**Hand-over after customer visit: servo motor for machine axes**

The customer is a specialist maker of drives and motors who sells through dealers to machine builders. His range lacks a brushless AC servo motor with a holding brake and absolute position feedback for mid-size axes, many of them vertical. He expects 4,000 a year.

What it must do:
- Run from his 400 V drive: 1.85 kW at 2,500 rpm (7.1 N m) continuously in 40 °C air, with peaks of 21.5 N m.
- Carry 530 N radially at the middle of the shaft end, and run 15,000 hours without attention.
- Hold 14.5 N m with the power off and release on 24 V ±10 %. The drive does the stopping. The held shaft may turn half a degree at most.
- Know its position over at least 3,000 turns after a power cut, without homing.
- Keep out dust and water jets to IP65.

What it must fit:
- Machine side: spigot 110 j6, 3.5 high; four M8 bolts on a 130 mm circle, put in from the motor's side; shaft end 24 k6 x 50 with an 8 x 7 x 40 key and an M8 centre thread.
- Cables: his existing sets with M23 plugs, 8-pole power and 17-pole feedback. The drive also reads a winding thermistor.
- Room: 130 mm wide with the cable sockets turned any way, 165 mm high over them, 245 mm behind the mounting face. Mass 8.5 kg at most.

Dealers want to stock one version. Cables must therefore leave forwards, sideways or rearwards, set by hand on site, and a dealer must be able to change the position feedback without disturbing the drive end.

The works winds motors and machines their parts. Assembly is a small bench team with presses and an oven; there is no automated joining line.

---

**What the shaft and the flange settle**

The power and speed agree: 7.1 N m x 262 rad/s = 1.86 kW. The 530 N load sits 25 mm in front of the flange face. With bearing centres 17 and 115 mm behind that face, the front bearing sees 530 x 140 / 98 = 757 N and the rear one 227 N.

The bolts set the frame. On a 130 circle they stand 46 mm from each centre line, and a 16 mm washer reaches 54 mm. So 108 mm square is the smallest flange that keeps the washers inside its edges. The price is the 110 spigot, which the flange's sides trim to four arcs of about 68 degrees. They still centre the motor. Behind the flange the barrel is 108 mm round with flats, so the bolt axes clear it by 11 mm and a screw head goes in from behind.

**Getting the torque into the length**

I choose a permanent-magnet rotor, 60 mm over the magnets, in a core 62 mm long. The rated shear at its surface is 7.1 / (2 x π x 0.03² x 0.062) = 20 kPa, reasonable for a closed motor without a fan. Ferrite magnets would avoid rare earths, but at about 0.4 T against 1.2 T they need roughly three times the core. That adds 124 mm to a 220 mm motor, and the limit is 245. So the magnets are NdFeB.

Twelve teeth and ten poles allow one short coil on each tooth. Cogging repeats every 6 degrees, so I split the magnets into two rows of ten, offset by 3 degrees.

Separate T-shaped teeth would be easier to wind, but twelve of them must then be joined into a true bore, and there is no joining line. I take closed rings, stamped from 0.5 mm electrical steel with bonding varnish, baked into a core and wound by needle. Each tooth has 64 turns of 0.71 mm wire over aramid paper and two moulded PPS insulators. A circuit board joins the coils in star. Three thermistor beads, one on a coil of each phase, trip at 155 °C, and epoxy fills the rest.

I expect 110 V per 1,000 rpm between phases, so 275 V at rated speed, which leaves the drive room. The torque constant is √3 x 110 / 104.7 = 1.82 N m/A. At 14 A that is 25 N m before saturation, and I count on 21.5. Copper loss at 4.2 A, with 1.8 ohms a phase and hot wire, is 3 x 4.2² x 1.8 x 1.39 = 132 W.

The core is ground to 100.16 mm and shrunk into a 100 mm bore. At worst it is 0.125 mm tight. Aluminium outgrows steel by about 0.1 mm at 120 °C, so some grip remains.

**Three castings in line**

An extruded barrel with a separate flange would put another joint, with its screws and seal, between the spigot and the stator bore. I cast flange and barrel together in A380, with four slides for the flats, and turn the seats. The rear shield and cover are die castings too. Each enters the piece before it by a 101 mm register with an FKM O-ring.

The shaft is C45, turned, induction-hardened under the seal's lip and then ground on its seats. In the relief behind the drive end, 23.5 mm across, bending is 530 x 25 / 1,274 = 10 MPa and peak torsion 8 MPa. The key's straight flank carries 1,790 N on 32 x 3 mm, 19 MPa. The shaft interface governs here, not strength.

The front bearing, a 6006, is held both ways. The rear 6204 floats under a 220 N wave spring. Its hub reaches forward through the connection board's bore, so the bearing begins inside the housing's length.

**Holding a vertical axis**

A permanent-magnet brake is compact, but its coil must cancel the magnet neither too little nor too much. Between 21.6 V hot and 26.4 V cold, my coil's current runs from 0.53 to 0.90 A, a wide window to hit. A spring brake only needs enough current.

Six springs of 136 N press an S235 armature and a friction disc against a C45 plate. The lining's mean radius is 32.3 mm. With friction at 0.35 and springs 10 % weak, it holds 2 x 0.35 x 734 x 0.0323 = 16.6 N m. At a friction of 0.45 it holds 23.7 N m.

Ground spacers of 10.95 mm, the 5.8 mm armature and the 5 mm disc leave a 0.15 mm gap. Their tolerances add up to ±0.04. I estimate a pull of 1,450 N across it at low voltage and 120 °C, but only about 850 N at twice the gap, against some 800 N of springs. Lining wear is therefore limited, and the brake must not be used for stopping.

The brake could sit in front of the stator, but its leads would have to pass the winding and a dealer could reach it only by stripping the motor. I put it behind the rear bearing, with the encoder behind that.

The magnet body is turned from free-cutting steel. Armature and plate are laser-cut and ground. The hub is turned and hobbed, and slides on, so that no press force goes through the bearings.

**Position and cables**

A resolver loses count of turns in a power cut. I buy a 58 mm optical encoder that counts 4,096 turns. It sits in a 1:10 taper in the shaft, and a spring tether holds its body to a die-cast seat. Axial tolerances may add up to 0.5 mm, which the tether has to take.

Two bought M23 receptacles swivel on a machined pad on the rear shield. Phase, earth and thermistor leads rise through sleeved ports into them. The brake leads leave the magnet's rim under the power port, and the encoder cable runs over the brake inside the cover's top rib.

**Building and opening it**

The wound core goes into the housing at 150 °C and is potted. Then come the front bearing, the rotor with its rear bearing, the shaft seal with its lip greased, and the rear shield with the leads fed through. The brake is stacked on the motor: 24 V holds the armature back while the disc slides onto the hub. Encoder, connectors and cover follow.

For service, four screws free the cover. The encoder is then held by its plug, one central screw, two tether screws and the grip of its taper, and the new one needs its zero set. The brake hub must be warmed to release its retaining compound. A failed winding means a new housing and stator, because they are potted together.

**Check against the brief**

- 400 V, 1.85 kW at 2,500 rpm in 40 °C air: to be tested. Heat decides it: iron, friction and brake-coil losses join the 132 W, and the temperatures must be worked out before release.
- Peak 21.5 N m: to be tested; shaft and key carry it, with at most 19 MPa against C45's yield of 305 MPa.
- 530 N radial: met in strength: even tripled for notches, 10 MPa is far below C45's endurance limit of about 250 MPa.
- 15,000 hours: to be tested. With the preload, the front bearing's equivalent load is 0.56 x 757 + 2 x 220 = 864 N. At a rating of about 13 kN that gives some 22,700 hours of fatigue life. Grease is the weak spot: I estimate up to 120 °C in front and 130 °C at the rear, and its life at that heat must be worked out.
- Holding 14.5 N m: met by calculation, 16.6 N m with weak springs and low friction. The lining's friction needs proof. The hub's short key is the hardest-worked piece in the path: 14,500 / 9.5 mm / 10 mm² = 153 MPa, and about 250 MPa if the brake grips with its full 23.7 N m, both below 305 MPa.
- Release on 24 V ±10 %: to be tested, above all with a worn lining. At the rear bearing's 130 °C, the pull at twice the gap falls to about 800 N, level with the springs, so the coil must be made stronger.
- Play when held: not shown yet. As drawn it is about 0.3 of the 0.5 degrees allowed (0.06 mm at 15 mm radius in the teeth, 0.05 mm at 39 mm in the dowels). The teeth of hub and disc core still need tolerances, which may add only 0.05 mm.
- Position over 3,000 turns: met, 4,096. Whether the encoder stands the heat behind the brake must be checked with its maker.
- IP65: to be tested. At the shaft exit the bearing's contact seals alone would give only IP54. Dealers stock one version, so every motor has a 30 x 42 x 7 shaft seal in its nose, in FKM for the 120 °C expected there, with the lip towards the machine. It fills 7 of the 7.5 mm between the nose's face and the shaft's circlip. The lip runs at π x 0.0299 x 2,500 / 60 = 3.9 m/s on C45 hardened to 55 HRC. That seat is ground to 29.9 mm, so that the tight front bearing does not score it as the shaft goes in. Whether lip and shaft last 15,000 hours, and how much the seal's friction warms the front bearing's grease, has to be tested. The body is designed for IP65, to be tested.
- Spigot, bolts, shaft end and M23 plugs: met in size, but not yet in fit, and the customer has yet to agree to the trimmed spigot. The limits I allow the works reach 1 µm below j6 on the spigot and 2 µm below k6 on the shaft end, so both lower limits must be raised.
- Winding thermistor: met, on two contacts of the feedback socket.
- Width: met, 108 mm, and about 114 mm of the 130 allowed with both sockets turned outwards at their widest.
- Height: met, 148.5 of 165 mm. Length behind the face: met, 220 of 245 mm.
- Mass: met. The design mass is 6.9 kg; by volume and density the pieces come nearer 7.5 kg, of 8.5 allowed, so it needs weighing.
- Cable directions: met; each socket turns by hand to front, side and rear.
- Feedback change without disturbing the drive end: met in access. A 1:10 taper grips by itself, and a thread to push the encoder off isn't in the model yet; it must be added and tested.
- 4,000 a year: not shown; the bench team's hours per motor must be added up.

design.py (build123d, millimetres) builds the pieces and their assembly, and ends with product, the parts list, where each made piece names the folder of its shop programs. Its other words: bodies: what moves as one, the first standing still; joins: how the copies of a body hold; joints: a tree, each at 0 in the pose drawn; after: joints that move first; holds_by: the pair that keeps a setting, or hand, or load; stops: copies that meet at the end of a range; springs: their two ends; cables: drawn only; order: each copy with the way it comes from, and how far; show: about six seconds of the product at work; stands: false if it is held, hung or bolted down; mounted: what a wall, door or bench holds; in_place: wound, tied or threaded where it sits; carries: the load of its use; yearly: how many are made in a year; spec: the ratings, loads, sizes and flows of such a product; drives: what moves each axis; tolerances: datums, sizes and fits that matter, by piece. Part 1 of 3:

FILE: design.py
import functools
from math import acos, atan, cos, degrees, hypot, pi, radians, sin, sqrt, tan

from build123d import *


# Stations (_Z) run along the shaft from the flange face to the rear. In a piece, z points to the rear and y up.

# Body
FRAME, LENGTH = 108, 220
HALF = FRAME / 2
CORNER_R, CAST_R = 2, 1
STOCK = 0.5  # left on the cast faces that are machined
LEAD = 0.5  # lead-in chamfers
CORE_DRAFT, SKIN_DRAFT = 1.5, 0.6

# Flange: IEC 60072 FF130, spigot 110 j6, four M8 bolts
FLANGE_T, FLANGE_R, FLANGE_CONE = 9, 7, 1.5
BOLT_CIRCLE, BOLT_HOLE = 130, 9
BOLT_SEAT, BOLT_SEAT_R = 20, 2  # flat over 16 for a washer ISO 7089, and rounded out into the cast face
CRESCENT_R, CRESCENT_W, CRESCENT_SPAN, CRESCENT_DEPTH = 57.7, 3.6, 30, 3.5  # core out the corners from the flange face
SPIGOT_D, SPIGOT_H, SPIGOT_BORE = 110, 3.5, 104
NOSE_D, NOSE_Z, SEAL_BORE = 52, 1.5, 42  # the nose stays behind the shaft's shoulder; its bore takes the seal DIN 3760 30 x 42 x 7
SHAFT_SEAL_L, LIP_Z, LIP_SEAT_D = 7, 2.5, 29.9  # the lip's seat is a little under 30, so that the front bearing's tight ring does not score it
FRONT_WALL_Z, FRONT_WALL_T = 6.5, 4
EDGE_BREAK, CRESCENT_BREAK_W = 0.3, 3.95  # on the cut edges of flange and spigot, and across the crescents' broken mouths
BREAK_END, SEAT_BREAK_END = 13.5, 42.5  # from the middle of a side: in front it ends at the spigot, at the back with the bolt's seat

# Housing
HOUSING_L, FLAT_HALF, FLAT_FLANK = 117, 31.5, 2
FLUTE, FLUTE_DEPTH = (22.5, 28), 5.4  # core out the edges of the flats
NARROW_FLUTE, TIE_BOSS = (20, 24), 16  # where they pass the rear shield's screws
FRONT_HUB_D, FRONT_HUB_Z = 64, 30.5  # leaves DIN 472's margin of 4.5 behind the circlip
POCKET_D = 97  # round the front coil ends
RIB_T, FRONT_RIBS, FRONT_RIB_Z = 3, 6, 20
TIE_X, TIE_Y, TIE_DEPTH = 49.4, 27.2, 11.5  # the rear shield's screws

# Rear shield and cover each enter the piece before them by a register, with an O-ring 97 x 1.5 stretched into its groove
REGISTER_D, REGISTER_H, REGISTER_PLAY, MOUTH_DEPTH, MOUTH_LEAD = 101, 5, 0.04, 5.3, (0.45, 1.2)
SEAL_CORD, SEAL_GAP, SEAL_WIDTH, SEAL_LAND = 1.5, 1.15, 2.1, 1.5
REGISTER_R, SEAL_GROOVE_D = (REGISTER_D - REGISTER_PLAY) / 2, REGISTER_D - 2 * SEAL_GAP

# Ball bearings 6006 and 6204 as bore, outside, width, rim of the inner ring and ball
FRONT_BEARING, REAR_BEARING = (30, 55, 13, 38.2, 7.1), (20, 47, 14, 28.6, 7.9)
FRONT_BEARING_Z, REAR_BEARING_Z = 10.5, 108
# Shim rings DIN 988 as bore, outside and thickness; the front one is picked to leave its bearing under 0.05 of end play
FRONT_SHIM, REAR_SHIM = (45, 54.8, 0.3), (37, 46.8, 0.5)
WAVES, WAVE_H, WAVE_T, WAVE_PRESS, WAVE_OD, WAVE_ID = 4, 2.5, 0.6, 0.2, 46.5, 39
# Retaining rings DIN 472 and DIN 471 as groove diameter, groove width, thickness and radial width
BORE_RING, SHAFT_RING, HUB_RING = (58, 2.15, 2, 5), (28.6, 1.6, 1.5, 3.5), (16.2, 1.1, 1, 2.3)
COLLAR_Z = FRONT_BEARING_Z + FRONT_BEARING[2]
BORE_RING_Z = COLLAR_Z + FRONT_SHIM[2]
BORE_GROOVE_Z = BORE_RING_Z + BORE_RING[2] - BORE_RING[1]

# Stator: twelve teeth
SLOTS, STATOR_D, STATOR_BORE, SHRINK_FIT = 12, 100, 61.5, 0.16
SHEET_T, SHEETS, CORE_Z = 0.5, 124, 38
CORE_L = SHEET_T * SHEETS
TOOTH_W, YOKE_Y, TOOTH_ROOT_R = 8, 44.5, 0.25
INDEX_D, INDEX_ANGLE = 3, 240  # a notch behind one tooth sets the core in the stacking, winding and shrinking fixtures
TIP_W, TIP_Y, NECK_Y = 12.6, 31.1, 32.8
LINER_T, LINER_DRAFT, CROWN_H, CROWN_GAP = 0.8, 0.1, 2, 0.1
PAPER_T, LEG_L = 0.13, 30  # one paper lines each slot from end to end, and the insulators lap it by their legs
INNER_CHEEK, OUTER_CHEEK = (15, 6), (22, 8.5)  # width, and height above the core; the winding needle passes between the inner ones
WIRE_D, ENAMELLED_D, COIL_END_X, COIL_END_Y = 0.71, 0.78, 2.5, 40.5
COIL_LAYERS = (4, 5, 6, 7)  # deeper toward the yoke: three turns a layer in each step give room for the 64 turns
COIL_STEPS = [ENAMELLED_D * (1 + (layers - 1) * sin(radians(60))) for layers in COIL_LAYERS]
GATE_D, GATE_Z, GATE_MARK = 1.2, 1.2, 0.5  # the insulator's gate, on the yoke's side of its crown
LINER_Y, CHEEK_Y = NECK_Y + CROWN_GAP, YOKE_Y - PAPER_T
LINER_HALF = TOOTH_W / 2 + PAPER_T + LINER_DRAFT + LINER_T
BOARD_OD, BOARD_ID, BOARD_T, COIL_END_HOLE = 97, 64, 1.6, 1
BOARD_Z = CORE_Z + CORE_L + OUTER_CHEEK[1]
PHASE_R, PHASE_ANGLES, PHASE_HOLE = 45.5, (128, 120, 112), 1.8
SENSOR, SENSOR_TEETH = (4.5, 2.2, 2.4), (11, 7, 3)  # one bead lies on a coil's end in each phase: W, V, U
SENSOR_Y, SENSOR_Z = 37.5, CORE_Z + CORE_L + CROWN_H + COIL_STEPS[1]
SENSOR_PORT_R, SENSOR_PORT_ANGLE, SENSOR_HOLE = 40.5, 75, 3.5
POTTING_Z = 111.2

# Rotor: ten poles in two rows
POLES, ROTOR_D, ROTOR_BORE, PRESS_FIT, SKEW = 10, 60, 28, 0.05, 3
MAGNET_W, MAGNET_T, MAGNET_EDGE, MAGNET_L = 15, 3.5, 1.2, 30.5  # 0.5 shorter than its pack
MAGNET_Y = ROTOR_D / 2 - MAGNET_T
RIDGE_H, MAGNET_PLAY, VENT_D, VENT_R = 0.6, 0.1, 6, 19.5
TONGUE_W, TONGUE_H = 4.9, 1  # in each sheet's bore, half the skew off a pole; the second pack is turned over
WRAP_T, PLATE_T = 0.25, 3

# Shaft: end IEC 60072 24 k6 x 50 up to a shoulder in the flange's plane, with key DIN 6885 A 8 x 7 x 40 and centre DIN 332 DS M8
END_D, END_L, END_CHAMFER, END_THREAD, END_CENTRE = 24, 50, 1, 19, 11
COLLAR_D, SHOULDER_D, NECK_D, NECK_CHAMFER, HUB_SEAT_D, HUB_PLAY, SHAFT_END_Z = 35, 25.6, 19.4, 0.2, 17, 0.02, 176
RELIEF_W, RELIEF_DEPTH = 2, 0.25
DRIVE_KEY, HUB_KEY = (8, 7, 40, 4), (5, 5, 10, 3)  # width, height, length, depth in the shaft
CORE_GROOVE = (5, 72, 1.1)  # width, length and depth; takes the tongues of the rotor's sheets
DRIVE_KEY_Z = -END_L / 2
TAPER_D, TAPER_L, TAPER, TAPER_THREAD = 9.25, 9, 0.1, 11  # encoder seat 1:10 with M5, ground to a plug gauge
TAPER_CENTRE, TAPER_RELIEF_D, ENCODER_CONE_L = 10.4, 8.6, 8  # a 60 degree centre guards its mouth, and its floor is 3 clear of the encoder

# Rear shield
EAR_T, COVER_Z = 10, 152
SHIELD_L = COVER_Z - HOUSING_L
PAD_HALF, SIDE_HALF, SIDE_FLANK, SCALLOP_R = 32.5, 21, 15, 4
REGISTER_BORE = 95
BRAKE_ROOM_D, ROOM_DRAFT, CEILING_Y, CEILING_HALF = 100, 1.2, 45.8, 8
RELIEF_X, RELIEF_Z, MIDDLE_RELIEF, FLUTE_END_Z = 29.3, 24.3, (2, 27), 24  # core out the edges of the connectors' pad and of the lower flat
REAR_HUB_D, REAR_HUB_H, WEB_T, SHAFT_HOLE = 55, HOUSING_L - REAR_BEARING_Z + 1, 4, 21
WEB_Z = REAR_BEARING_Z + REAR_BEARING[2] + REAR_SHIM[2] + WAVE_H
BOSS_D, BOSS_H, REAR_RIB_H = 9, 6, 4
WEB_R, WINDOW_R, SPOKE_W, TOP_SPOKE_W, LEDGE_Z = 45, 30, 13, 12, 2.5
EARTH_ANGLE, LUG_TURN, LUG_T, LUG_L, EARTH_WASHER = 150, 25, 0.8, 13, (4.3, 8, 0.5)

# Brake: spring-applied, 14.5 N m
BRAKE_Z, BRAKE_D, BRAKE_L, BRAKE_BORE, PILOT_H, PILOT_PLAY = WEB_Z + WEB_T, 85, 25, 24, 2.5, 0.05
GROOVE_R, GROOVE_DEPTH, COIL_H, COIL_PLAY = (24.5, 35.5), 19, 18.5, 0.1
BRAKE_BOLT_R, MOUNT_START, SPACER_START, SEAT_START = 39, 90, 30, 0
# Two dowels guide the armature and centre the fixed plate; a short one in the same bore keeps the body from turning on the shield
DOWEL_D, DOWEL_START, DOWEL_FIT, DOWEL_PLAY = 4, 15, 0.02, 0.05
LONG_DOWEL, SHORT_DOWEL = (24, 8.5), (10, 6.5)  # length, and depth in the body
SPRINGS, SPRING_R, SPRING_POCKET, SPRING_D, SPRING_WIRE, SPRING_COILS, SPRING_FREE = 6, 18.5, 8.5, 8, 1.5, 8.5, 25.3
BRAKE_LEAD_Z, BRAKE_LEAD_ANGLE, BRAKE_LEAD_HOLE, BRAKE_BUSH_L = 8.5, 111.5, 4, 7  # the leads leave through a bush in the rim, right under the power connector
AIR_GAP, ARMATURE_T, BRAKE_PLATE_T, FIXED_PLATE_BORE, NOTCH_W = 0.15, 5.8, 4.8, 50, 7.6
DISC_D, DISC_T, LINING_ID, DISC_RELIEF = 70, 5, 59, 0.5
DISC_CORE_D, DISC_CORE_T, CORE_NOTCHES, CORE_NOTCH_R, CORE_NOTCH_W = 50, DISC_T - 2 * DISC_RELIEF, 8, 23, 5
SPACER_D, SPACER_L = 7, AIR_GAP + ARMATURE_T + DISC_T
# The disc's steel core slides on involute teeth; their backlash and the dowels' play let the braked shaft turn 0.3 degrees
MODULE, HUB_TEETH, PRESSURE_ANGLE, BACKLASH, CORE_TEETH_R = 1.25, 24, 20, 0.06, (14.2, 16.5)
HUB_D, HUB_L, HUB_Z, HUB_KEYWAY = MODULE * (HUB_TEETH + 2), 12, 160.8, 10.8
ARMATURE_Z = BRAKE_Z + BRAKE_L + AIR_GAP
DISC_Z = ARMATURE_Z + ARMATURE_T
FIXED_PLATE_Z = DISC_Z + DISC_T

# Encoder and its seat
SEAT_Z, SEAT_T, SEAT_D, SEAT_BORE, SEAT_PILOT_H, SEAT_PLAY, LOBE_R = FIXED_PLATE_Z + BRAKE_PLATE_T, 5.25, 67, 44, 2, 0.05, 4.5
ENCODER_Z, ENCODER_D, ENCODER_L, ENCODER_LIFT = SEAT_Z + SEAT_T, 58, 40.5, 4
ENCODER_SHAFT_D, ENCODER_SHAFT_L, ENCODER_STEP_Y, ENCODER_STEP_H = 12, 27, 9, 9.5
TETHER_CIRCLE, TETHER_D, TETHER_W, TETHER_T, TETHER_SLOT = 60.6, 68.6, 22, 0.3, 25
PLUG, PLUG_X, PLUG_Y, SOCKET_DEPTH, PLUG_GRIP = (13, 6, 11), 9, 16, 4, 0.04

# Cover
FOOT_PLATE_T, COVER_R, COVER_TAPER, SHOULDER_R, COVER_WALL = 3, 49.7, 4, 18.5, 2.5
COVER_L = LENGTH - COVER_Z
COVER_BORE = 95.4  # inside its register
COVER_RIB_Y, RIB_EDGE_R, ROOT_R = 50, 2, 1
COVER_RIB_HALF, RIB_WAIST, RIB_END_HALF = 18, (14.5, 50), 8
COVER_SCREW_X, COVER_SCREW_Y, COVER_SCREW_DEPTH = 28, 47.5, 8.1

# Angled receptacles M23 x 1 that swivel
CONNECTOR_X, CONNECTOR_Z = 15.6, 131
FOOT_W, FOOT_T, FOOT_HOLES, FOOT_SCREW_DEPTH, FOOT_SCALLOP_R = 25.7, 2.8, 19.8, 6, 3.1
COLLAR_H, TAB_H, TAB_W, SWIVEL_D, SWIVEL_PLAY, PASSAGE_D = 9.7, 13.5, 3, 20, 0.1, 16
HEAD_NECK_D, HEAD_D, HEAD_W, HEAD_H, HEAD_BACK, HEAD_BACK_R = 24, 26.2, 25.4, 27, 13, 18
HEAD_RIDGE_H, HEAD_RIDGE_W, HEAD_RIDGE_FLANK = 40.5, 10, 55
HEAD_BAND_D, HEAD_BAND, THREAD_D, HEAD_REACH = 26, (19, 25), 23, 40
INSERT_D, INSERT_Y, INSERT_L, CONTACT_Y, CONTACT_L = 19.5, 16, 12, 13, 24
SKIRT_L, SHROUD_L, SHROUD_T, PIN_COLLAR = 4, 8, 0.7, (3.2, 1.5)  # give the power pins over 5 mm of creepage to the shell and to each other
POWER_PIN_L, EARTH_PIN_LEAD, EARTH_STRIP = 21, 1.5, (1.5, 0.3)  # the earth pin makes first, and a spring strip bonds it to the shell
FOOT_RING, SWIVEL_RING, SWIVEL_RING_H = (18, 1.5), (18, 1.2), 7.8
SNAP_RING, SNAP_RING_H, SNAP_LEAD = (19.2, 21, 0.8), 4.6, 0.65  # the neck's groove is deep enough to take the whole ring
POWER_PINS, BRAKE_PINS = [(5, -1.5), (0, -5.5), (-5, -1.5), (0, 0.5)], [(-5.2, 3.6), (-2, 5.6), (2, 5.6), (5.2, 3.6)]  # U, V, W, earth; brake and two spare
SIGNAL_PINS = [(r * cos(radians(360 * k / n)), r * sin(radians(360 * k / n))) for r, n in ((6.8, 11), (3.5, 5), (0, 1)) for k in range(n)]
SWING, ASIDE = 120, 90  # a head swings to either side of pointing outward, once its twin points outward too

# Leads
PHASE_LEAD_D, BRAKE_LEAD_D, SENSOR_LEAD_D, ENCODER_CABLE_D = 2.1, 1.3, 1, 4
SLEEVE_T, SLEEVE_L, SLEEVE_GRIP = 0.5, 5, 0.2

PITCH = {3: 0.5, 4: 0.7, 5: 0.8, 8: 1.25}
TAP_DRILL = {3: 2.5, 4: 3.3, 5: 4.2, 8: 6.8}
CLEARANCE = {3: 3.4, 4: 4.5}
DRILL_POINT = 140
UP = (Align.CENTER, Align.CENTER, Align.MIN)
DOWN = (Align.CENTER, Align.CENTER, Align.MAX)


def slope(angle):
    return tan(radians(angle))


def polar(r, angle):
    return r * cos(radians(angle)), r * sin(radians(angle))


def circle_of(r, count, start=0):
    return [polar(r, start + 360 * k / count) for k in range(count)]


def corners(x, y):
    return [(x, y), (-x, y), (-x, -y), (x, -y)]


BOLTS = circle_of(BOLT_CIRCLE / 2, 4, 45)
TIES = corners(TIE_X, TIE_Y)
COVER_SCREWS = corners(COVER_SCREW_X, COVER_SCREW_Y)
FOOT_SCREWS = corners(FOOT_HOLES / 2, FOOT_HOLES / 2)
MOUNTS, SPACERS, SEAT_SCREWS = (circle_of(BRAKE_BOLT_R, 3, start) for start in (MOUNT_START, SPACER_START, SEAT_START))
DOWELS = circle_of(BRAKE_BOLT_R, 2, DOWEL_START)
SPRING_SEATS = circle_of(SPRING_R, SPRINGS)
TETHER_SCREWS = circle_of(TETHER_CIRCLE / 2, 2, 90)
EARTH = polar(BRAKE_BOLT_R, EARTH_ANGLE)
TEETH = [360 * k / SLOTS for k in range(SLOTS)]


def section(points, plane=Plane.XZ, rounds=()):
    """A closed outline; rounds lists (index of a corner, radius)."""
    with BuildSketch(plane) as outline:
        with BuildLine():
            Polyline(*points, close=True)
        make_face()
        for index, radius in rounds:
            fillet(outline.vertices().sort_by_distance((*points[index], 0))[0], radius)
    return outline.sketch


def ring_section(bore, outside, height, z=0):
    return section([(bore / 2, z), (outside / 2, z), (outside / 2, z + height), (bore / 2, z + height)])


def plain_ring(bore, outside, height):
    with BuildPart() as ring:
        revolve(ring_section(bore, outside, height), Axis.Z)
    return ring.part


def drill_depth(size, depth):
    """The full diameter of a tapping hole reaches past its thread."""
    return depth + 1.6 * PITCH[size]


def tapped_hole(size, depth):
    """A blind tapped hole, from z = 0 down."""
    core, deep = TAP_DRILL[size] / 2, drill_depth(size, depth)
    with BuildPart() as hole:
        revolve(section([(0, 0), (size / 2, 0), (size / 2, -depth), (core, -depth), (core, -deep), (0, -deep - core / slope(DRILL_POINT / 2))]), Axis.Z)
    return hole.part


def body_outline(z, side_half, side_flank, top_half, top_flank, inset=0.0, top=None):
    """The round barrel with a flat on each of its four sides. The flanks of the flats lean by the angles given."""
    r = HALF - inset

    def root(half, flank, reach):
        dx, dy = -cos(radians(flank)), sin(radians(flank))
        along = reach * dx + half * dy
        run = -along - sqrt(along ** 2 - reach ** 2 - half ** 2 + r ** 2)
        return reach + run * dx, half + run * dy

    side, crown = side_half - inset, top_half - inset
    high = r if top is None else top
    with BuildSketch(Plane.XY.offset(z)) as outline:
        with BuildLine():
            sx, sy = root(side, side_flank, r)
            ty, tx = root(crown, top_flank, r)
            for way in (1, -1):
                Polyline((way * sx, -sy), (way * r, -side), (way * r, side), (way * sx, sy))
                Polyline((-tx, way * ty), (-crown, high if way > 0 else -r), (crown, high if way > 0 else -r), (tx, way * ty))
            for x, y in corners(1, 1):
                RadiusArc((x * sx, y * sy), (x * tx, y * ty), -r * x * y)
        make_face()
        fillet(outline.vertices(), CORNER_R)
    return outline.sketch


def pad_outline(z, inset=0.0, top=None):
    """What the rear shield and the cover's foot have in common."""
    return body_outline(z, SIDE_HALF, SIDE_FLANK, PAD_HALF, 0, inset, top)


def room_outline(z, d, inset=0.0):
    """The inside of the rear shield: round, with a rib between the connectors for their inner screws."""
    with BuildSketch(Plane.XY.offset(z)) as outline:
        r, ceiling, half = d / 2 - inset, CEILING_Y - inset, CEILING_HALF + inset
        root = sqrt(r ** 2 - half ** 2)
        with BuildLine():
            ThreePointArc((-half, root), (0, -r), (half, root))
            Polyline((half, root), (half, ceiling), (-half, ceiling), (-half, root))
        make_face()
    return outline.sketch


def flutes(start, end, edges):
    """Two grooves in the lower flat, from z = start to z = end; edges: how far their sides lie from the middle."""
    with BuildPart() as grooves:
        with BuildSketch(Plane.XZ.offset(HALF + STOCK)):
            with Locations(*[(way * sum(edges) / 2, (start + end) / 2) for way in (-1, 1)]):
                SlotOverall(end - start, edges[1] - edges[0], rotation=90)
        extrude(amount=-FLUTE_DEPTH - STOCK, taper=2 * CORE_DRAFT)
        fillet(grooves.edges().group_by(Axis.Y)[-1], CAST_R)
    return grooves.part


def web_ribs(count, start, r0, r1, root_z, top_z):
    """Radial ribs with draft."""
    thin = RIB_T / 2 - abs(top_z - root_z) * slope(CORE_DRAFT)
    with BuildPart() as rib:
        extrude(section([(-RIB_T / 2, root_z), (RIB_T / 2, root_z), (thin, top_z), (-thin, top_z)], Plane.YZ.offset(r0)), r1 - r0, dir=(1, 0, 0))
    return [Rot(0, 0, start + 360 * k / count) * rib.part for k in range(count)]


def register_profile():
    """A register from its tip to the joint face at z = 0."""
    return [(REGISTER_R - LEAD, -REGISTER_H), (REGISTER_R, LEAD - REGISTER_H), (REGISTER_R, 0)]


def register_stock():
    """The casting's cone that a register is turned from."""
    root = REGISTER_D / 2 + STOCK
    return section([(0, -STOCK), (root, -STOCK), (root - REGISTER_H * slope(CORE_DRAFT), -REGISTER_H - STOCK), (0, -REGISTER_H - STOCK)])


def seal_groove():
    return ring_section(SEAL_GROOVE_D, FRAME, SEAL_WIDTH, -SEAL_LAND - SEAL_WIDTH)


def mouth_profile(z):
    """The bore that takes a register, from its joint face at z inward, with a shallow lead for the O-ring."""
    r = REGISTER_D / 2
    return [(r + MOUTH_LEAD[0], z), (r, z - MOUTH_LEAD[1]), (r, z - MOUTH_DEPTH)]


# ---------------------------------------------------------------- housing

@functools.cache
def front_pocket():
    """The room round the front bearing's hub, up to the stator's shoulder."""
    floor, hub_lean = FRONT_WALL_Z + FRONT_WALL_T, (FRONT_HUB_Z - FRONT_WALL_Z) * slope(CORE_DRAFT)
    wall = POCKET_D / 2 - (CORE_Z - floor) * slope(SKIN_DRAFT)
    with BuildPart() as pocket:
        revolve(section([(FRONT_HUB_D / 2 + hub_lean, floor), (wall, floor), (POCKET_D / 2, CORE_Z), (0, CORE_Z), (0, FRONT_HUB_Z), (FRONT_HUB_D / 2, FRONT_HUB_Z)], rounds=[(0, CORNER_R), (1, CORNER_R)]), Axis.Z)
        add(web_ribs(FRONT_RIBS, 0, FRONT_HUB_D / 2 - 1, STATOR_D / 2, floor - 1, FRONT_RIB_Z), mode=Mode.SUBTRACT)
    return pocket.part


def crescents(z, width):
    """One arc in each corner of the flange face."""
    with BuildSketch(Plane.XY.offset(z)) as arcs:
        with PolarLocations(0, 4, 45):
            SlotArc(Edge.make_circle(CRESCENT_R, start_angle=-CRESCENT_SPAN / 2, end_angle=CRESCENT_SPAN / 2), width)
    return arcs.sketch


@functools.cache
def housing_casting():
    """Flange and barrel in one die casting; four slides form the flats."""
    end, seat = HOUSING_L + STOCK, FRONT_BEARING[1] / 2 - STOCK
    diagonal = (HALF - FLANGE_R) * sqrt(2) + FLANGE_R
    back, recess_lean = FLANGE_T + STOCK / 2, (FRONT_WALL_Z + SPIGOT_H) * slope(2 * CORE_DRAFT)
    with BuildPart() as casting:
        with BuildSketch(Plane.XY.offset(-STOCK)):
            RectangleRounded(FRAME, FRAME, FLANGE_R)
        extrude(amount=2 * FLANGE_T)
        revolve(section([(0, -STOCK), (diagonal + 1, -STOCK), (diagonal + 1, back), (0, back + diagonal * slope(FLANGE_CONE))]), Axis.Z, mode=Mode.INTERSECT)
        extrude(body_outline(FLANGE_T, FLAT_HALF, FLAT_FLANK, FLAT_HALF, FLAT_FLANK), end - FLANGE_T, dir=(0, 0, 1))
        for angle in (0, 180):
            add(Rot(0, 0, angle) * flutes(FLANGE_T + 1, end + EAR_T, FLUTE), mode=Mode.SUBTRACT)
            add(Rot(0, 0, angle + 90) * flutes(FLANGE_T + 1, HOUSING_L - TIE_BOSS - RIB_T, FLUTE), mode=Mode.SUBTRACT)
            add(Rot(0, 0, angle + 90) * flutes(HOUSING_L - TIE_BOSS, end + EAR_T, NARROW_FLUTE), mode=Mode.SUBTRACT)
        with BuildSketch(Plane.XY.offset(-STOCK)):
            Circle(SPIGOT_D / 2 + STOCK)
            Rectangle(FRAME, FRAME, mode=Mode.INTERSECT)
        extrude(amount=-SPIGOT_H)
        # Recess between spigot and nose
        revolve(section([(0, -SPIGOT_H - STOCK), (SPIGOT_BORE / 2, -SPIGOT_H - STOCK), (SPIGOT_BORE / 2 - recess_lean, FRONT_WALL_Z), (NOSE_D / 2 + recess_lean, FRONT_WALL_Z), (NOSE_D / 2, NOSE_Z), (0, NOSE_Z)], rounds=[(2, CORNER_R), (3, CORNER_R)]), Axis.Z, mode=Mode.SUBTRACT)
        add(front_pocket(), mode=Mode.SUBTRACT)
        extrude(crescents(-STOCK, CRESCENT_W), CRESCENT_DEPTH + STOCK, taper=3 * CORE_DRAFT, mode=Mode.SUBTRACT)
        # Cored bores
        mouth = STATOR_D / 2 - STOCK
        revolve(section([(0, NOSE_Z), (SEAL_BORE / 2 - 2 * STOCK, NOSE_Z), (SEAL_BORE / 2 - STOCK, FRONT_BEARING_Z + STOCK), (seat - STOCK, FRONT_BEARING_Z + STOCK), (seat, FRONT_HUB_Z), (seat, CORE_Z), (POCKET_D / 2, CORE_Z), (mouth, end), (0, end)]), Axis.Z, mode=Mode.SUBTRACT)
    return casting.part


def housing_bore():
    """The turned inside, from the rear face to the front of the nose."""
    stator, bearing, seal = STATOR_D / 2, FRONT_BEARING[1] / 2, SEAL_BORE / 2
    return ([*mouth_profile(HOUSING_L), (stator, HOUSING_L - MOUTH_DEPTH - LEAD), (stator, CORE_Z)],
            [(bearing + LEAD, FRONT_HUB_Z), (bearing, FRONT_HUB_Z - LEAD), (bearing, FRONT_BEARING_Z), (seal, FRONT_BEARING_Z), (seal, NOSE_Z + LEAD), (seal + LEAD, NOSE_Z)])


def spot_face():
    with BuildPart() as seat:
        Cylinder(BOLT_SEAT / 2, FLANGE_T, align=UP)
        fillet(seat.edges().sort_by(Axis.Z)[0], BOLT_SEAT_R)
    return seat.part


def edge_break(z, gap=0):
    """What a chamfer takes off the flange's square outline at the level z, but for a gap in the middle of each side."""
    with BuildPart() as rim:
        with Locations((0, 0, z)):
            Box(2 * FRAME, 2 * FRAME, 2 * EDGE_BREAK)
            if gap:
                with PolarLocations(0, 2, angular_range=180):
                    Box(gap, 2 * FRAME, 2 * EDGE_BREAK, mode=Mode.SUBTRACT)
        with BuildSketch(Plane.XY.offset(z + EDGE_BREAK)):
            RectangleRounded(FRAME, FRAME, FLANGE_R)
        extrude(amount=-2 * EDGE_BREAK, taper=45, mode=Mode.SUBTRACT)
    return rim.part


def make_housing():
    stator_seat, bearing_seat = housing_bore()
    with BuildPart() as housing:
        add(housing_casting())
        with Locations((0, 0, HOUSING_L)):
            Cylinder(FRAME, 2 * STOCK, align=UP, mode=Mode.SUBTRACT)
        spigot = SPIGOT_D / 2
        revolve(section([(0, -FLANGE_T), (0, -SPIGOT_H), (spigot - LEAD, -SPIGOT_H), (spigot, LEAD - SPIGOT_H), (spigot, 0), (FRAME, 0), (FRAME, -FLANGE_T)]), Axis.Z, mode=Mode.SUBTRACT)
        for seat in (stator_seat, bearing_seat):
            revolve(section([(0, seat[0][1]), *seat, (0, seat[-1][1])]), Axis.Z, mode=Mode.SUBTRACT)
        with Locations((0, 0, BORE_GROOVE_Z)):
            Cylinder(BORE_RING[0] / 2, BORE_RING[1], align=UP, mode=Mode.SUBTRACT)
        with Locations(*[(x, y, FLANGE_T) for x, y in BOLTS]):
            Cylinder(BOLT_HOLE / 2, FLANGE_T, align=DOWN, mode=Mode.SUBTRACT)
            add(spot_face(), mode=Mode.SUBTRACT)
        with Locations(*[(x, y, HOUSING_L) for x, y in TIES]):
            add(tapped_hole(4, TIE_DEPTH), mode=Mode.SUBTRACT)
        # Broken edges: the crescents, the spigot's flats and bore, and on both sides the flange's outline and the bolt holes
        extrude(crescents(0, CRESCENT_BREAK_W), EDGE_BREAK, taper=45, mode=Mode.SUBTRACT)
        seats = Pos(0, 0, FLANGE_T) * Rot(180, 0, 0)
        add([edge_break(-SPIGOT_H), edge_break(0, 2 * BREAK_END), seats * edge_break(0, 2 * SEAT_BREAK_END)], mode=Mode.SUBTRACT)
        for d, places in ((SPIGOT_BORE, [(0, 0, -SPIGOT_H)]), (BOLT_HOLE, BOLTS), (BOLT_HOLE, [seats * Pos(x, y) for x, y in BOLTS])):
            with Locations(*places):
                Cone(d / 2 + EDGE_BREAK, d / 2 - EDGE_BREAK, 2 * EDGE_BREAK, align=UP, mode=Mode.SUBTRACT)
    return housing.part


# ---------------------------------------------------------------- rear shield

SHIELD_WEB, SHIELD_SEAT = WEB_Z - HOUSING_L, BRAKE_Z - HOUSING_L
SHIELD_PORTS = [(way * CONNECTOR_X, CONNECTOR_Z - HOUSING_L) for way in (-1, 1)]
SHIELD_FOOT_SCREWS = [(x + dx, z + dz) for x, z in SHIELD_PORTS for dx, dz in FOOT_SCREWS]
PORT_DEPTH = 12


def web_windows():
    """The openings between the web's spokes. The two upper ones reach further in, one for the power leads and one for the signals."""
    height, draft = SHIELD_SEAT + 2 * STOCK - LEDGE_Z, 2 * CORE_DRAFT
    inset = height * slope(draft)
    with BuildPart() as spokes:
        with Locations((0, 0, LEDGE_Z)):
            Cone(WEB_R, WEB_R - inset, height, align=UP)
            Cylinder(HALF, height, arc_size=90, rotation=(0, 0, 45), align=(Align.MIN, Align.MIN, Align.MIN), mode=Mode.SUBTRACT)
            Cone(WINDOW_R, WINDOW_R - inset, height, align=UP)
        with BuildSketch(Plane.XY.offset(LEDGE_Z)):  # the spoke for the brake's upper screw
            Rectangle(TOP_SPOKE_W, FRAME, align=(Align.CENTER, Align.MIN))
        extrude(amount=height, taper=draft)
        for angle in (45, -45):
            with BuildSketch(Plane.XY.offset(LEDGE_Z)):
                Rectangle(2 * FRAME, SPOKE_W, rotation=angle)
            extrude(amount=height, taper=draft)
    with BuildPart() as windows:
        with Locations((0, 0, LEDGE_Z)):
            Cylinder(HALF, height, align=UP)
        add(spokes.part, mode=Mode.SUBTRACT)
    return windows.part


def rear_hub():
    """The rear bearing's hub, which reaches through the bore of the stator's board."""
    hub, tip = REAR_HUB_D / 2, -REAR_HUB_H - STOCK
    return section([(0, tip), (hub, tip), (hub + (SHIELD_WEB - tip) * slope(CORE_DRAFT), SHIELD_WEB), (0, SHIELD_WEB)])


@functools.cache
def shield_rooms():
    """The cored rooms on the stator's side and on the brake's side of the web."""
    front, rear, floor = -REGISTER_H - STOCK, SHIELD_L + STOCK, SHIELD_SEAT - STOCK
    hub, tip, windows = REAR_HUB_D / 2, -REAR_HUB_H - STOCK, web_windows()
    with BuildPart() as stator_side:
        loft([room_outline(front, REGISTER_BORE), room_outline(SHIELD_WEB, REGISTER_BORE, (SHIELD_WEB - front) * slope(ROOM_DRAFT))], ruled=True)
        revolve(rear_hub(), Axis.Z, mode=Mode.SUBTRACT)
        with Locations(*[(x, y, SHIELD_WEB) for x, y in [*MOUNTS, EARTH]]):
            Cone(BOSS_D / 2, BOSS_D / 2 + BOSS_H * slope(CORE_DRAFT), BOSS_H, align=DOWN, mode=Mode.SUBTRACT)
        fillet([edge for wire in stator_side.faces().sort_by(Axis.Z)[-1].inner_wires() for edge in wire.edges()], CAST_R)
        add(web_ribs(4, 45, hub - 1, HALF, SHIELD_WEB, SHIELD_WEB - REAR_RIB_H), mode=Mode.SUBTRACT)
        add(windows, mode=Mode.SUBTRACT)
        seat = REAR_BEARING[1] / 2 - STOCK
        revolve(section([(0, tip), (seat, tip), (seat - STOCK, SHIELD_WEB - STOCK), (0, SHIELD_WEB - STOCK)]), Axis.Z)
    with BuildPart() as web:
        pad, pilot, face = BRAKE_D / 2, BRAKE_BORE / 2 + STOCK, SHIELD_SEAT + STOCK
        revolve(section([(0, 0), (HALF, 0), (HALF, floor), (pad + STOCK, floor), (pad, face), (pilot + STOCK / 2, face), (pilot, face + PILOT_H), (0, face + PILOT_H)]), Axis.Z)
        add(windows, mode=Mode.SUBTRACT)
    with BuildPart() as brake_side:
        loft([room_outline(LEDGE_Z, BRAKE_ROOM_D, (rear - LEDGE_Z) * slope(ROOM_DRAFT)), room_outline(rear, BRAKE_ROOM_D)], ruled=True)
        add(web.part, mode=Mode.SUBTRACT)
        with Locations((0, 0, rear)):  # the rib ends before the cover's register
            Cone(REGISTER_D / 2 - STOCK, REGISTER_D / 2 - STOCK + MOUTH_DEPTH * slope(CORE_DRAFT), MOUTH_DEPTH, align=DOWN)
    return stator_side.part, brake_side.part


def pad_reliefs(top):
    """Core out the pad beside the two feet and between them, up to y = top."""
    with BuildPart() as reliefs:
        with BuildSketch(Plane.XZ.offset(-CEILING_Y)):
            with Locations(*[(way * (RELIEF_X + EAR_T / 2), 0) for way in (-1, 1)]):
                Rectangle(EAR_T, 2 * RELIEF_Z)
        extrude(amount=CEILING_Y - top, taper=-CORE_DRAFT)
        with BuildSketch(Plane.XZ.offset(FLUTE_DEPTH - HALF)):
            with Locations((0, sum(MIDDLE_RELIEF) / 2)):
                SlotOverall(MIDDLE_RELIEF[1] - MIDDLE_RELIEF[0], RIB_T, rotation=90)
        extrude(amount=-FLUTE_DEPTH - 2 * STOCK, taper=-2 * CORE_DRAFT)
    return reliefs.part


@functools.cache
def shield_blank():
    """The outside of the rear shield as cast."""
    front, rear, lean = -STOCK, SHIELD_L + STOCK, slope(SKIN_DRAFT)
    top = lambda z: HALF + STOCK + (rear - z) * lean
    with BuildPart() as blank:
        loft([pad_outline(z, (z - front) * lean, top(z)) for z in (EAR_T, rear)], ruled=True)
        with Locations(*[(x, y, EAR_T) for x, y in TIES]):
            Cone(SCALLOP_R, SCALLOP_R + rear * lean, rear, align=UP, mode=Mode.SUBTRACT)
        loft([body_outline(z, FLAT_HALF, FLAT_FLANK, PAD_HALF, 0, (z - front) * lean, top(z)) for z in (front, EAR_T)], ruled=True)
        add([flutes(-EAR_T, FLUTE_END_Z, FLUTE), pad_reliefs(HALF + 1)], mode=Mode.SUBTRACT)
        revolve(register_stock(), Axis.Z)
        revolve(rear_hub(), Axis.Z)
    return blank.part


def make_rear_shield():
    front, seat, pilot = -REAR_HUB_H - 2 * STOCK, REAR_BEARING[1] / 2, (BRAKE_BORE - PILOT_PLAY) / 2
    with BuildPart() as shield:
        add(shield_blank())
        for room in shield_rooms():
            add(room, mode=Mode.SUBTRACT)
        # Register, joint face and bearing seat
        revolve(section([(0, front), (0, -REAR_HUB_H), (WINDOW_R, -REAR_HUB_H), (WINDOW_R, -REGISTER_H), *register_profile(), (FRAME, 0), (FRAME, front)]), Axis.Z, mode=Mode.SUBTRACT)
        revolve(seal_groove(), Axis.Z, mode=Mode.SUBTRACT)
        revolve(section([(0, -REAR_HUB_H), (seat + LEAD, -REAR_HUB_H), (seat, LEAD - REAR_HUB_H), (seat, SHIELD_WEB), (SHAFT_HOLE / 2, SHIELD_WEB), (SHAFT_HOLE / 2, SHIELD_L), (0, SHIELD_L)]), Axis.Z, mode=Mode.SUBTRACT)
        # The brake's seat and pilot, and the cover's bore and face
        top = SHIELD_SEAT + PILOT_H
        revolve(section([(0, top), (pilot - LEAD, top), (pilot, top - LEAD), (pilot, SHIELD_SEAT), (BRAKE_D / 2 + 1, SHIELD_SEAT), (BRAKE_D / 2 + 1, SHIELD_L - MOUTH_DEPTH), *mouth_profile(SHIELD_L)[::-1], (FRAME, SHIELD_L), (FRAME, SHIELD_L + 1), (0, SHIELD_L + 1)]), Axis.Z, mode=Mode.SUBTRACT)
        with Locations(*[(x, y, EAR_T) for x, y in TIES]):
            Cylinder(CLEARANCE[4] / 2, EAR_T, align=DOWN, mode=Mode.SUBTRACT)
        with Locations(*[(x, y, SHIELD_SEAT) for x, y in [*MOUNTS, EARTH]]):
            Cylinder(4 / 2, WEB_T + BOSS_H, align=DOWN, mode=Mode.SUBTRACT)
        with Locations((*DOWELS[1], SHIELD_SEAT)):
            Cylinder((DOWEL_D + DOWEL_PLAY) / 2, WEB_T, align=DOWN, mode=Mode.SUBTRACT)
        with Locations(*[(x, y, SHIELD_L) for x, y in COVER_SCREWS]):
            add(tapped_hole(4, COVER_SCREW_DEPTH), mode=Mode.SUBTRACT)
        # Connector pad
        pad = Plane((0, HALF, 0), x_dir=(-1, 0, 0), z_dir=(0, 1, 0))
        with Locations(pad):
            Box(FRAME, FRAME, EAR_T, align=UP, mode=Mode.SUBTRACT)
            with Locations(*SHIELD_PORTS):
                Cylinder(PASSAGE_D / 2, PORT_DEPTH, align=DOWN, mode=Mode.SUBTRACT)
            with Locations(*SHIELD_FOOT_SCREWS):
                add(tapped_hole(3, FOOT_SCREW_DEPTH), mode=Mode.SUBTRACT)
    return shield.part


# ---------------------------------------------------------------- cover

def dome(inset, start):
    """The cover's dome with its four ribs, inset from the outside, from z = start to the end face."""
    reach = lambda r, z: r - inset - (z - FOOT_PLATE_T) * slope(COVER_TAPER)
    end = COVER_L - inset
    rib_end = end - 0.1
    with BuildPart() as rib:
        extrude(section([(0, start), (reach(COVER_RIB_Y, start), start), (reach(COVER_RIB_Y, rib_end), rib_end), (0, rib_end)], Plane.YZ, [(2, SHOULDER_R - inset)]), HALF, both=True)
        with BuildSketch(Plane.XZ):
            with BuildLine():
                waist, waist_z = RIB_WAIST[0] - inset, RIB_WAIST[1]
                narrowing = (COVER_RIB_HALF - RIB_WAIST[0]) / (waist_z - FOOT_PLATE_T)
                base = waist + narrowing * (waist_z - start)
                for way in (1, -1):
                    flank = Line((way * base, start), (way * waist, waist_z))
                    TangentArc(flank @ 1, (way * (RIB_END_HALF - inset), COVER_L + 1), tangent=flank % 1)
                Line((-base, start), (base, start))
                Line((inset - RIB_END_HALF, COVER_L + 1), (RIB_END_HALF - inset, COVER_L + 1))
            make_face()
        extrude(amount=FRAME, both=True, mode=Mode.INTERSECT)
        crest = [e for e in rib.edges() if abs((e @ 0.5).X) > 1 and (e @ 0.5).Y > 1 and (e @ 0.5).Z > start + 1 and abs(e.position_at(0.5).Z - waist_z) > 1e-3]
        fillet(crest, RIB_EDGE_R)
    with BuildPart() as shape:
        revolve(section([(0, start), (reach(COVER_R, start), start), (reach(COVER_R, end), end), (0, end)], rounds=[(2, SHOULDER_R - inset)]), Axis.Z)
        add([Rot(0, 0, 90 * k) * rib.part for k in range(4)])
    return shape.part


@functools.cache
def cover_blank():
    with BuildPart() as blank:
        extrude(pad_outline(-STOCK), FOOT_PLATE_T + STOCK, dir=(0, 0, 1))
        add(dome(0, FOOT_PLATE_T - 1))
        fillet(blank.faces().filter_by(Plane.XY).sort_by(Axis.Z)[1].inner_wires()[0].edges(), ROOT_R)
        revolve(register_stock(), Axis.Z)
    return blank.part


@functools.cache
def cover_room():
    """The inside follows the ribs as far as the register's bore lets the core draw."""
    tip = -REGISTER_H - STOCK
    with BuildPart() as room:
        add(dome(COVER_WALL, tip))
        with Locations((0, 0, tip)):
            Cone(COVER_BORE / 2, COVER_BORE / 2 - (COVER_L - tip) * slope(ROOM_DRAFT), COVER_L - tip, align=UP, mode=Mode.INTERSECT)
    return room.part


def make_cover():
    with BuildPart() as cover:
        add(cover_blank())
        add(cover_room(), mode=Mode.SUBTRACT)
        revolve(section([(0, -2 * REGISTER_H), (0, -REGISTER_H), *register_profile(), (FRAME, 0), (FRAME, -2 * REGISTER_H)]), Axis.Z, mode=Mode.SUBTRACT)
        revolve(seal_groove(), Axis.Z, mode=Mode.SUBTRACT)
        with Locations(*COVER_SCREWS):
            Cylinder(CLEARANCE[4] / 2, FOOT_PLATE_T, align=UP, mode=Mode.SUBTRACT)
    return cover.part


# ---------------------------------------------------------------- connectors (z up from the pad, mouth toward y)

def make_connector_foot():
    with BuildPart() as foot:
        with BuildSketch():
            RectangleRounded(FOOT_W, FOOT_W, CORNER_R)
        extrude(amount=FOOT_T)
        with BuildSketch(Plane.XY.offset(FOOT_T)):
            Circle(FOOT_W / 2 - 0.05)
            with Locations(*FOOT_SCREWS):
                Circle(FOOT_SCALLOP_R, mode=Mode.SUBTRACT)
        extrude(amount=COLLAR_H - FOOT_T)
        with BuildSketch(Plane.XY.offset(COLLAR_H)):  # stop tab
            Circle(FOOT_W / 2 - 0.05)
            Circle(HEAD_NECK_D / 2 + SWIVEL_PLAY, mode=Mode.SUBTRACT)
            Rectangle(FOOT_W, TAB_W, align=(Align.MIN, Align.CENTER), mode=Mode.INTERSECT)
        extrude(amount=TAB_H - COLLAR_H)
        bore, ring, groove = SWIVEL_D / 2, FOOT_RING[0] / 2, SNAP_RING[1] / 2
        revolve(section([(0, 0), (PASSAGE_D / 2, 0), (PASSAGE_D / 2, FOOT_T), (bore, FOOT_T), (bore, SNAP_RING_H - 0.45), (groove, SNAP_RING_H - 0.45), (groove, SNAP_RING_H + 0.45), (bore, SNAP_RING_H + 0.45), (bore, COLLAR_H - SNAP_LEAD), (bore + SNAP_LEAD, COLLAR_H), (0, COLLAR_H)]), Axis.Z, mode=Mode.SUBTRACT)
        revolve(section([(ring, 0), (ring + SEAL_WIDTH, 0), (ring + SEAL_WIDTH, SEAL_GAP), (ring, SEAL_GAP)]), Axis.Z, mode=Mode.SUBTRACT)
        with Locations(*FOOT_SCREWS):
            Cylinder(CLEARANCE[3] / 2, FOOT_T, align=UP, mode=Mode.SUBTRACT)
    return foot.part


def make_connector_head():
    mouth = Plane((0, 0, HEAD_H), x_dir=(-1, 0, 0), z_dir=(0, 1, 0))
    with BuildPart() as head:
        with BuildSketch(mouth.offset(-HEAD_BACK)):
            Circle(HEAD_D / 2)
            with Locations((0, HEAD_RIDGE_H - HEAD_H)):
                Trapezoid(HEAD_RIDGE_W + 2 * 4 / slope(HEAD_RIDGE_FLANK), 4, HEAD_RIDGE_FLANK, align=(Align.CENTER, Align.MAX))
            Rectangle(HEAD_W, 2 * HEAD_D, mode=Mode.INTERSECT)
        extrude(amount=HEAD_BACK + HEAD_BAND[0])
        with BuildSketch():  # the back is rounded about an axis 5 in front of the swivel's
            with Locations((0, HEAD_BACK_R - HEAD_BACK)):
                Circle(HEAD_BACK_R)
                Rectangle(2 * HEAD_BACK_R, HEAD_REACH, align=(Align.CENTER, Align.MIN))
        extrude(amount=HEAD_RIDGE_H + 1, mode=Mode.INTERSECT)
        with BuildSketch(Plane.XY.offset(COLLAR_H)):
            Circle(HEAD_NECK_D / 2)
            with Locations(*FOOT_SCREWS):
                Circle(FOOT_SCALLOP_R, mode=Mode.SUBTRACT)
        extrude(amount=HEAD_H - COLLAR_H)
        with Locations((0, HEAD_NECK_D / 2, COLLAR_H + LEAD)):  # meets the foot's tab only where a connector stands alone
            Box(2 * TAB_W, TAB_W, HEAD_H / 2, align=UP)
        with Locations(mouth.offset(HEAD_BAND[0])):
            Cylinder(HEAD_BAND_D / 2, HEAD_BAND[1] - HEAD_BAND[0], align=UP)
            Cylinder(THREAD_D / 2, HEAD_REACH - HEAD_BAND[0], align=UP)
        chamfer(head.edges().filter_by(GeomType.CIRCLE).group_by(Axis.Y)[-1], LEAD)
        neck, groove = (SWIVEL_D - SWIVEL_PLAY) / 2, SWIVEL_RING[0] / 2
        revolve(section([(0, FOOT_T + 0.2), (neck - 0.3, FOOT_T + 0.2), (neck, FOOT_T + LEAD), *[p for h, w in ((SNAP_RING_H, 0.45), (SWIVEL_RING_H, 0.8)) for p in ((neck, h - w), (groove, h - w), (groove, h + w), (neck, h + w))], (neck, COLLAR_H), (0, COLLAR_H)]), Axis.Z)
        Cylinder(PASSAGE_D / 2, HEAD_H, align=UP, mode=Mode.SUBTRACT)
        with Locations(mouth.offset(-PASSAGE_D / 2)):
            Cylinder(INSERT_D / 2 - 1, HEAD_REACH, align=UP, mode=Mode.SUBTRACT)
        with Locations(mouth.offset(INSERT_Y)):
            Cylinder(INSERT_D / 2, HEAD_REACH, align=UP, mode=Mode.SUBTRACT)
    return head.part


def contact_insert(holes):
    with BuildPart() as insert:
        with BuildSketch():
            Circle(INSERT_D / 2)
            for d, places in holes:
                with Locations(*places):
                    Circle(d / 2, mode=Mode.SUBTRACT)
        extrude(amount=INSERT_L)
    return insert.part


def earth_strip(press):
    """One leg lies along the earth pin and the other along the shell; it is drawn into both by press."""
    (width, t), pin, shell = EARTH_STRIP, POWER_PINS[3][1] + 1 - press, INSERT_D / 2 + press
    low, middle, high = INSERT_L / 4, INSERT_L / 2, 3 * INSERT_L / 4
    with BuildPart() as strip:
        extrude(section([(pin, high), (pin, middle), (shell - t, middle), (shell - t, low), (shell, low), (shell, middle + t), (pin + t, middle + t), (pin + t, high)], Plane.YZ), width / 2, both=True)
    return strip.part


def make_earth_strip():
    return earth_strip(0.1)


def make_power_insert():
    """Each crimp lies in a chamber of its own; in front, each power pin has a collar and all stand in a shroud."""
    with BuildPart() as insert:
        add(contact_insert([(2, POWER_PINS), (1, BRAKE_PINS)]))
        with BuildSketch():
            Circle(INSERT_D / 2 - 1.1)
            for d, places in ((PHASE_LEAD_D, POWER_PINS), (BRAKE_LEAD_D, BRAKE_PINS)):
                with Locations(*places):
                    Circle(d / 2 + 0.25, mode=Mode.SUBTRACT)
        extrude(amount=-SKIRT_L)
        with BuildSketch(Plane.XY.offset(INSERT_L)):
            with Locations(*POWER_PINS):
                Circle(PIN_COLLAR[0] / 2)
                Circle(1, mode=Mode.SUBTRACT)
        extrude(amount=PIN_COLLAR[1])
        revolve(ring_section(INSERT_D - 2 * SHROUD_T, INSERT_D, SHROUD_L, INSERT_L), Axis.Z)
        add([earth_strip(0.1), earth_strip(0)], mode=Mode.SUBTRACT)
    return insert.part


def make_feedback_insert():
    return contact_insert([(1, SIGNAL_PINS)])


def contact(d, length):
    with BuildPart() as pin:
        Cylinder(d / 2, length, align=UP)
        chamfer(pin.edges().sort_by(Axis.Z)[-1], d / 4)
    return pin.part


def make_power_contact():
    return contact(2, POWER_PIN_L)


def make_earth_contact():
    return contact(2, POWER_PIN_L + EARTH_PIN_LEAD)


def make_signal_contact():
    return contact(1, CONTACT_L)


# ---------------------------------------------------------------- stator

def turned(point, angle):
    x, y = point
    return x * cos(radians(angle)) - y * sin(radians(angle)), x * sin(radians(angle)) + y * cos(radians(angle))


def slot_corners():
    """One slot beside the tooth that points along y, from its mouth in the bore round to the next tooth."""
    side = [(TIP_W / 2, STATOR_BORE / 2 - 2), (TIP_W / 2, TIP_Y), (TOOTH_W / 2, NECK_Y), (TOOTH_W / 2, YOKE_Y)]
    return [*side, (YOKE_Y * slope(180 / SLOTS), YOKE_Y), *(turned((-x, y), -360 / SLOTS) for x, y in side[::-1])]

def stator_outline(d):
    slot = section(slot_corners(), Plane.XY, [(3, TOOTH_ROOT_R), (5, TOOTH_ROOT_R)])
    with BuildSketch() as outline:
        Circle(d / 2)
        Circle(STATOR_BORE / 2, mode=Mode.SUBTRACT)
        with PolarLocations(0, SLOTS):
            add(slot, mode=Mode.SUBTRACT)
        with Locations(polar(STATOR_D / 2, INDEX_ANGLE)):
            Circle(INDEX_D / 2, mode=Mode.SUBTRACT)
    return outline.sketch


def make_stator_lamination():
    with BuildPart() as lamination:
        extrude(stator_outline(STATOR_D + SHRINK_FIT), SHEET_T)
    return lamination.part


def make_slot_paper():
    """Folded to lie on both teeth and the yoke, and open at the slot's mouth."""
    slot = section(slot_corners()[1:-1], Plane.XY, [(2, TOOTH_ROOT_R), (4, TOOTH_ROOT_R)])
    with BuildPart() as paper:
        with BuildSketch():
            add(slot)
            offset(amount=-PAPER_T, mode=Mode.SUBTRACT)
            Circle(hypot(TIP_W / 2, TIP_Y) + 2 * PAPER_T, mode=Mode.SUBTRACT)
        extrude(amount=CORE_L)
    return paper.part


def insulator_blank():
    """Half a bobbin: two cheeks and the crown between them. z = 0 is the end of the core."""
    with BuildPart() as blank:
        for (width, height), back, way in ((INNER_CHEEK, LINER_Y, 1), (OUTER_CHEEK, CHEEK_Y, -1)):
            cheek = [(-width / 2, back), (width / 2, back), (width / 2, back + way * LINER_T), (0, back + way * (LINER_T + LINER_DRAFT)), (-width / 2, back + way * LINER_T)]
            extrude(section(cheek, Plane.XY.offset(-LEG_L)), LEG_L + height, dir=(0, 0, 1))
        crown = [(-LINER_HALF, -LEG_L), (LINER_HALF, -LEG_L), (LINER_HALF, CROWN_H), (-LINER_HALF, CROWN_H)]
        extrude(section(crown, Plane.XZ.offset(-LINER_Y), [(2, CROWN_H), (3, CROWN_H)]), CHEEK_Y - LINER_Y, dir=(0, 1, 0))
    return blank.part


def tooth_room():
    """Where the tooth and its papers lie in the insulator."""
    half = TOOTH_W / 2 + PAPER_T
    with BuildPart() as room:
        loft([section([(-half - more, -LEG_L), (half + more, -LEG_L), (half + more, more), (-half - more, more)], Plane.XZ.offset(-y)) for y, more in ((LINER_Y, 0), (CHEEK_Y, LINER_DRAFT))], ruled=True)
    return room.part


def make_tooth_insulator():
    with BuildPart() as insulator:
        add(insulator_blank())
        add(tooth_room(), mode=Mode.SUBTRACT)
    return insulator.part


def winding_outline(y, build):
    with BuildSketch(Plane.XZ.offset(-y)) as outline:
        RectangleRounded(2 * (LINER_HALF + build), CORE_L + 2 * (CROWN_H + build), CROWN_H + build)
    return outline.sketch


def make_coil():
    """The layers of one coil and its two wire ends. z = 0 is the middle of the core."""
    low, high = LINER_Y + LINER_T + LINER_DRAFT, CHEEK_Y - LINER_T - LINER_DRAFT
    step = (high - low) / len(COIL_STEPS)
    with BuildPart() as coil:
        for k, build in enumerate(COIL_STEPS):
            extrude(winding_outline(low + k * step, build), step, dir=(0, 1, 0))
        with Locations(*[(way * COIL_END_X, COIL_END_Y, CORE_L / 2 + CROWN_H + 1) for way in (-1, 1)]):
            Cylinder(WIRE_D / 2, OUTER_CHEEK[1] + BOARD_T - CROWN_H - LEAD, align=UP)
        extrude(winding_outline(LINER_Y, 0), CHEEK_Y - LINER_Y, dir=(0, 1, 0), mode=Mode.SUBTRACT)
    return coil.part


COIL_ENDS = [[turned((way * COIL_END_X, COIL_END_Y), tooth) for way in (1, -1)] for tooth in TEETH]
PHASE_PADS = [polar(PHASE_R, angle) for angle in PHASE_ANGLES]
SENSOR_PORT = polar(SENSOR_PORT_R, SENSOR_PORT_ANGLE)
SENSOR_LEADS = [polar(SENSOR_PORT_R + way * SENSOR_LEAD_D * 0.6, SENSOR_PORT_ANGLE) for way in (-1, 1)]
SENSOR_WIRE_Z = SENSOR_Z + SENSOR[2] / 2


def make_connection_board():
    with BuildPart() as board:
        with BuildSketch():
            Circle(BOARD_OD / 2)
            Circle(BOARD_ID / 2, mode=Mode.SUBTRACT)
            for d, places in ((COIL_END_HOLE, [p for ends in COIL_ENDS for p in ends]), (PHASE_HOLE, PHASE_PADS), (SENSOR_HOLE, [SENSOR_PORT])):
                with Locations(*places):
                    Circle(d / 2, mode=Mode.SUBTRACT)
        extrude(amount=BOARD_T)
    return board.part


def make_thermistor():
    with BuildPart() as bead:
        Box(*SENSOR, align=UP)
        fillet(bead.edges().filter_by(Axis.X).group_by(Axis.Z)[-1], SENSOR[1] / 3)
    return bead.part


def make_potting():
    """Under vacuum, the resin fills what the wound core leaves free between the housing and a mandrel of the stator's bore, which stands on the bearing's hub."""
    rear, middle = CORE_Z + CORE_L, CORE_Z + CORE_L / 2
    bobbin, coil, paper, bead = insulator_blank(), make_coil(), make_slot_paper(), make_thermistor()
    with BuildPart() as tooth:
        add([Pos(0, 0, rear) * bobbin, Pos(0, 0, CORE_Z) * Rot(0, 180, 0) * bobbin, Pos(0, 0, middle) * coil])
        with Locations((0, CHEEK_Y, rear + GATE_Z), (0, CHEEK_Y, CORE_Z - GATE_Z)):  # the resin flows round the gate marks
            Cylinder(GATE_D / 2 + GATE_MARK / 2, 2 * GATE_MARK, rotation=(90, 0, 0))
    with BuildPart() as resin:
        add(front_pocket())
        with Locations((0, 0, CORE_Z)):
            Cylinder(STATOR_D / 2, POTTING_Z - CORE_Z, align=UP)
        with Locations((0, 0, FRONT_HUB_Z)):
            Cylinder(STATOR_BORE / 2, POTTING_Z, align=UP, mode=Mode.SUBTRACT)
        extrude(Pos(0, 0, CORE_Z) * stator_outline(STATOR_D + 1), CORE_L, dir=(0, 0, 1), mode=Mode.SUBTRACT)
        for inside in (Pos(0, 0, CORE_Z) * paper, tooth.part):
            add([Rot(0, 0, angle) * inside for angle in TEETH], mode=Mode.SUBTRACT)
        revolve(ring_section(BOARD_ID, BOARD_OD, BOARD_T, BOARD_Z), Axis.Z, mode=Mode.SUBTRACT)
        add([Rot(0, 0, TEETH[k]) * Pos(0, SENSOR_Y, SENSOR_Z) * bead for k in SENSOR_TEETH], mode=Mode.SUBTRACT)
        # The room of the thermistors' leads, round the ring and up through the board
        revolve(ring_section(2 * SENSOR_Y - 1.4 * SENSOR_LEAD_D, 2 * SENSOR_Y + 1.8 * SENSOR_LEAD_D, 1.2 * SENSOR_LEAD_D, SENSOR_WIRE_Z - 0.6 * SENSOR_LEAD_D), Axis.Z, mode=Mode.SUBTRACT)
        with Locations((*SENSOR_PORT, SENSOR_WIRE_Z - 0.7 * SENSOR_LEAD_D)):
            Cylinder(SENSOR_HOLE / 2, POTTING_Z, align=UP, mode=Mode.SUBTRACT)
            Cylinder(SENSOR_HOLE + SENSOR_LEAD_D, 2 * SENSOR_LEAD_D, align=UP, mode=Mode.SUBTRACT)
        with Locations(*[(x, y, BOARD_Z) for x, y in PHASE_PADS]):
            Cylinder(PHASE_LEAD_D / 2 + 0.1, POTTING_Z, align=UP, mode=Mode.SUBTRACT)
    return resin.part


# ---------------------------------------------------------------- rotor

ROTOR_SEAT_Z, ROTOR_END_Z = CORE_Z - PLATE_T, CORE_Z + CORE_L + PLATE_T
NECK_Z = REAR_BEARING_Z + REAR_BEARING[2] + 1
TAPER_END_Z = SHAFT_END_Z - TAPER_L
TAPER_FLOOR_Z = TAPER_END_Z - RELIEF_W
HUB_KEY_Z = HUB_Z + HUB_L / 2
# Width, length and depth of each keyway, the station of its middle and the diameter that it lies in
KEYWAYS = [(DRIVE_KEY[0], *DRIVE_KEY[2:], DRIVE_KEY_Z, END_D), (HUB_KEY[0], *HUB_KEY[2:], HUB_KEY_Z, HUB_SEAT_D), (*CORE_GROOVE, ROTOR_SEAT_Z + LEAD + CORE_GROOVE[1] / 2, ROTOR_BORE)]
# Diameter, start and end station of the shaft's steps, from the drive end
SHAFT_STEPS = [(END_D, -END_L, 0), (LIP_SEAT_D, 0, FRONT_BEARING_Z - LEAD), (FRONT_BEARING[0], FRONT_BEARING_Z - LEAD, COLLAR_Z), (COLLAR_D, COLLAR_Z, ROTOR_SEAT_Z), (ROTOR_BORE + PRESS_FIT, ROTOR_SEAT_Z, ROTOR_END_Z + 1),
               (SHOULDER_D, ROTOR_END_Z + 1, REAR_BEARING_Z), (REAR_BEARING[0], REAR_BEARING_Z, NECK_Z), (NECK_D, NECK_Z, HUB_Z), (HUB_SEAT_D - HUB_PLAY, HUB_Z, SHAFT_END_Z)]
SHAFT_CHAMFERS = [END_CHAMFER, LEAD, 0, 0, LEAD, LEAD, (REAR_BEARING[0] - NECK_D) / 2, NECK_CHAMFER, LEAD]
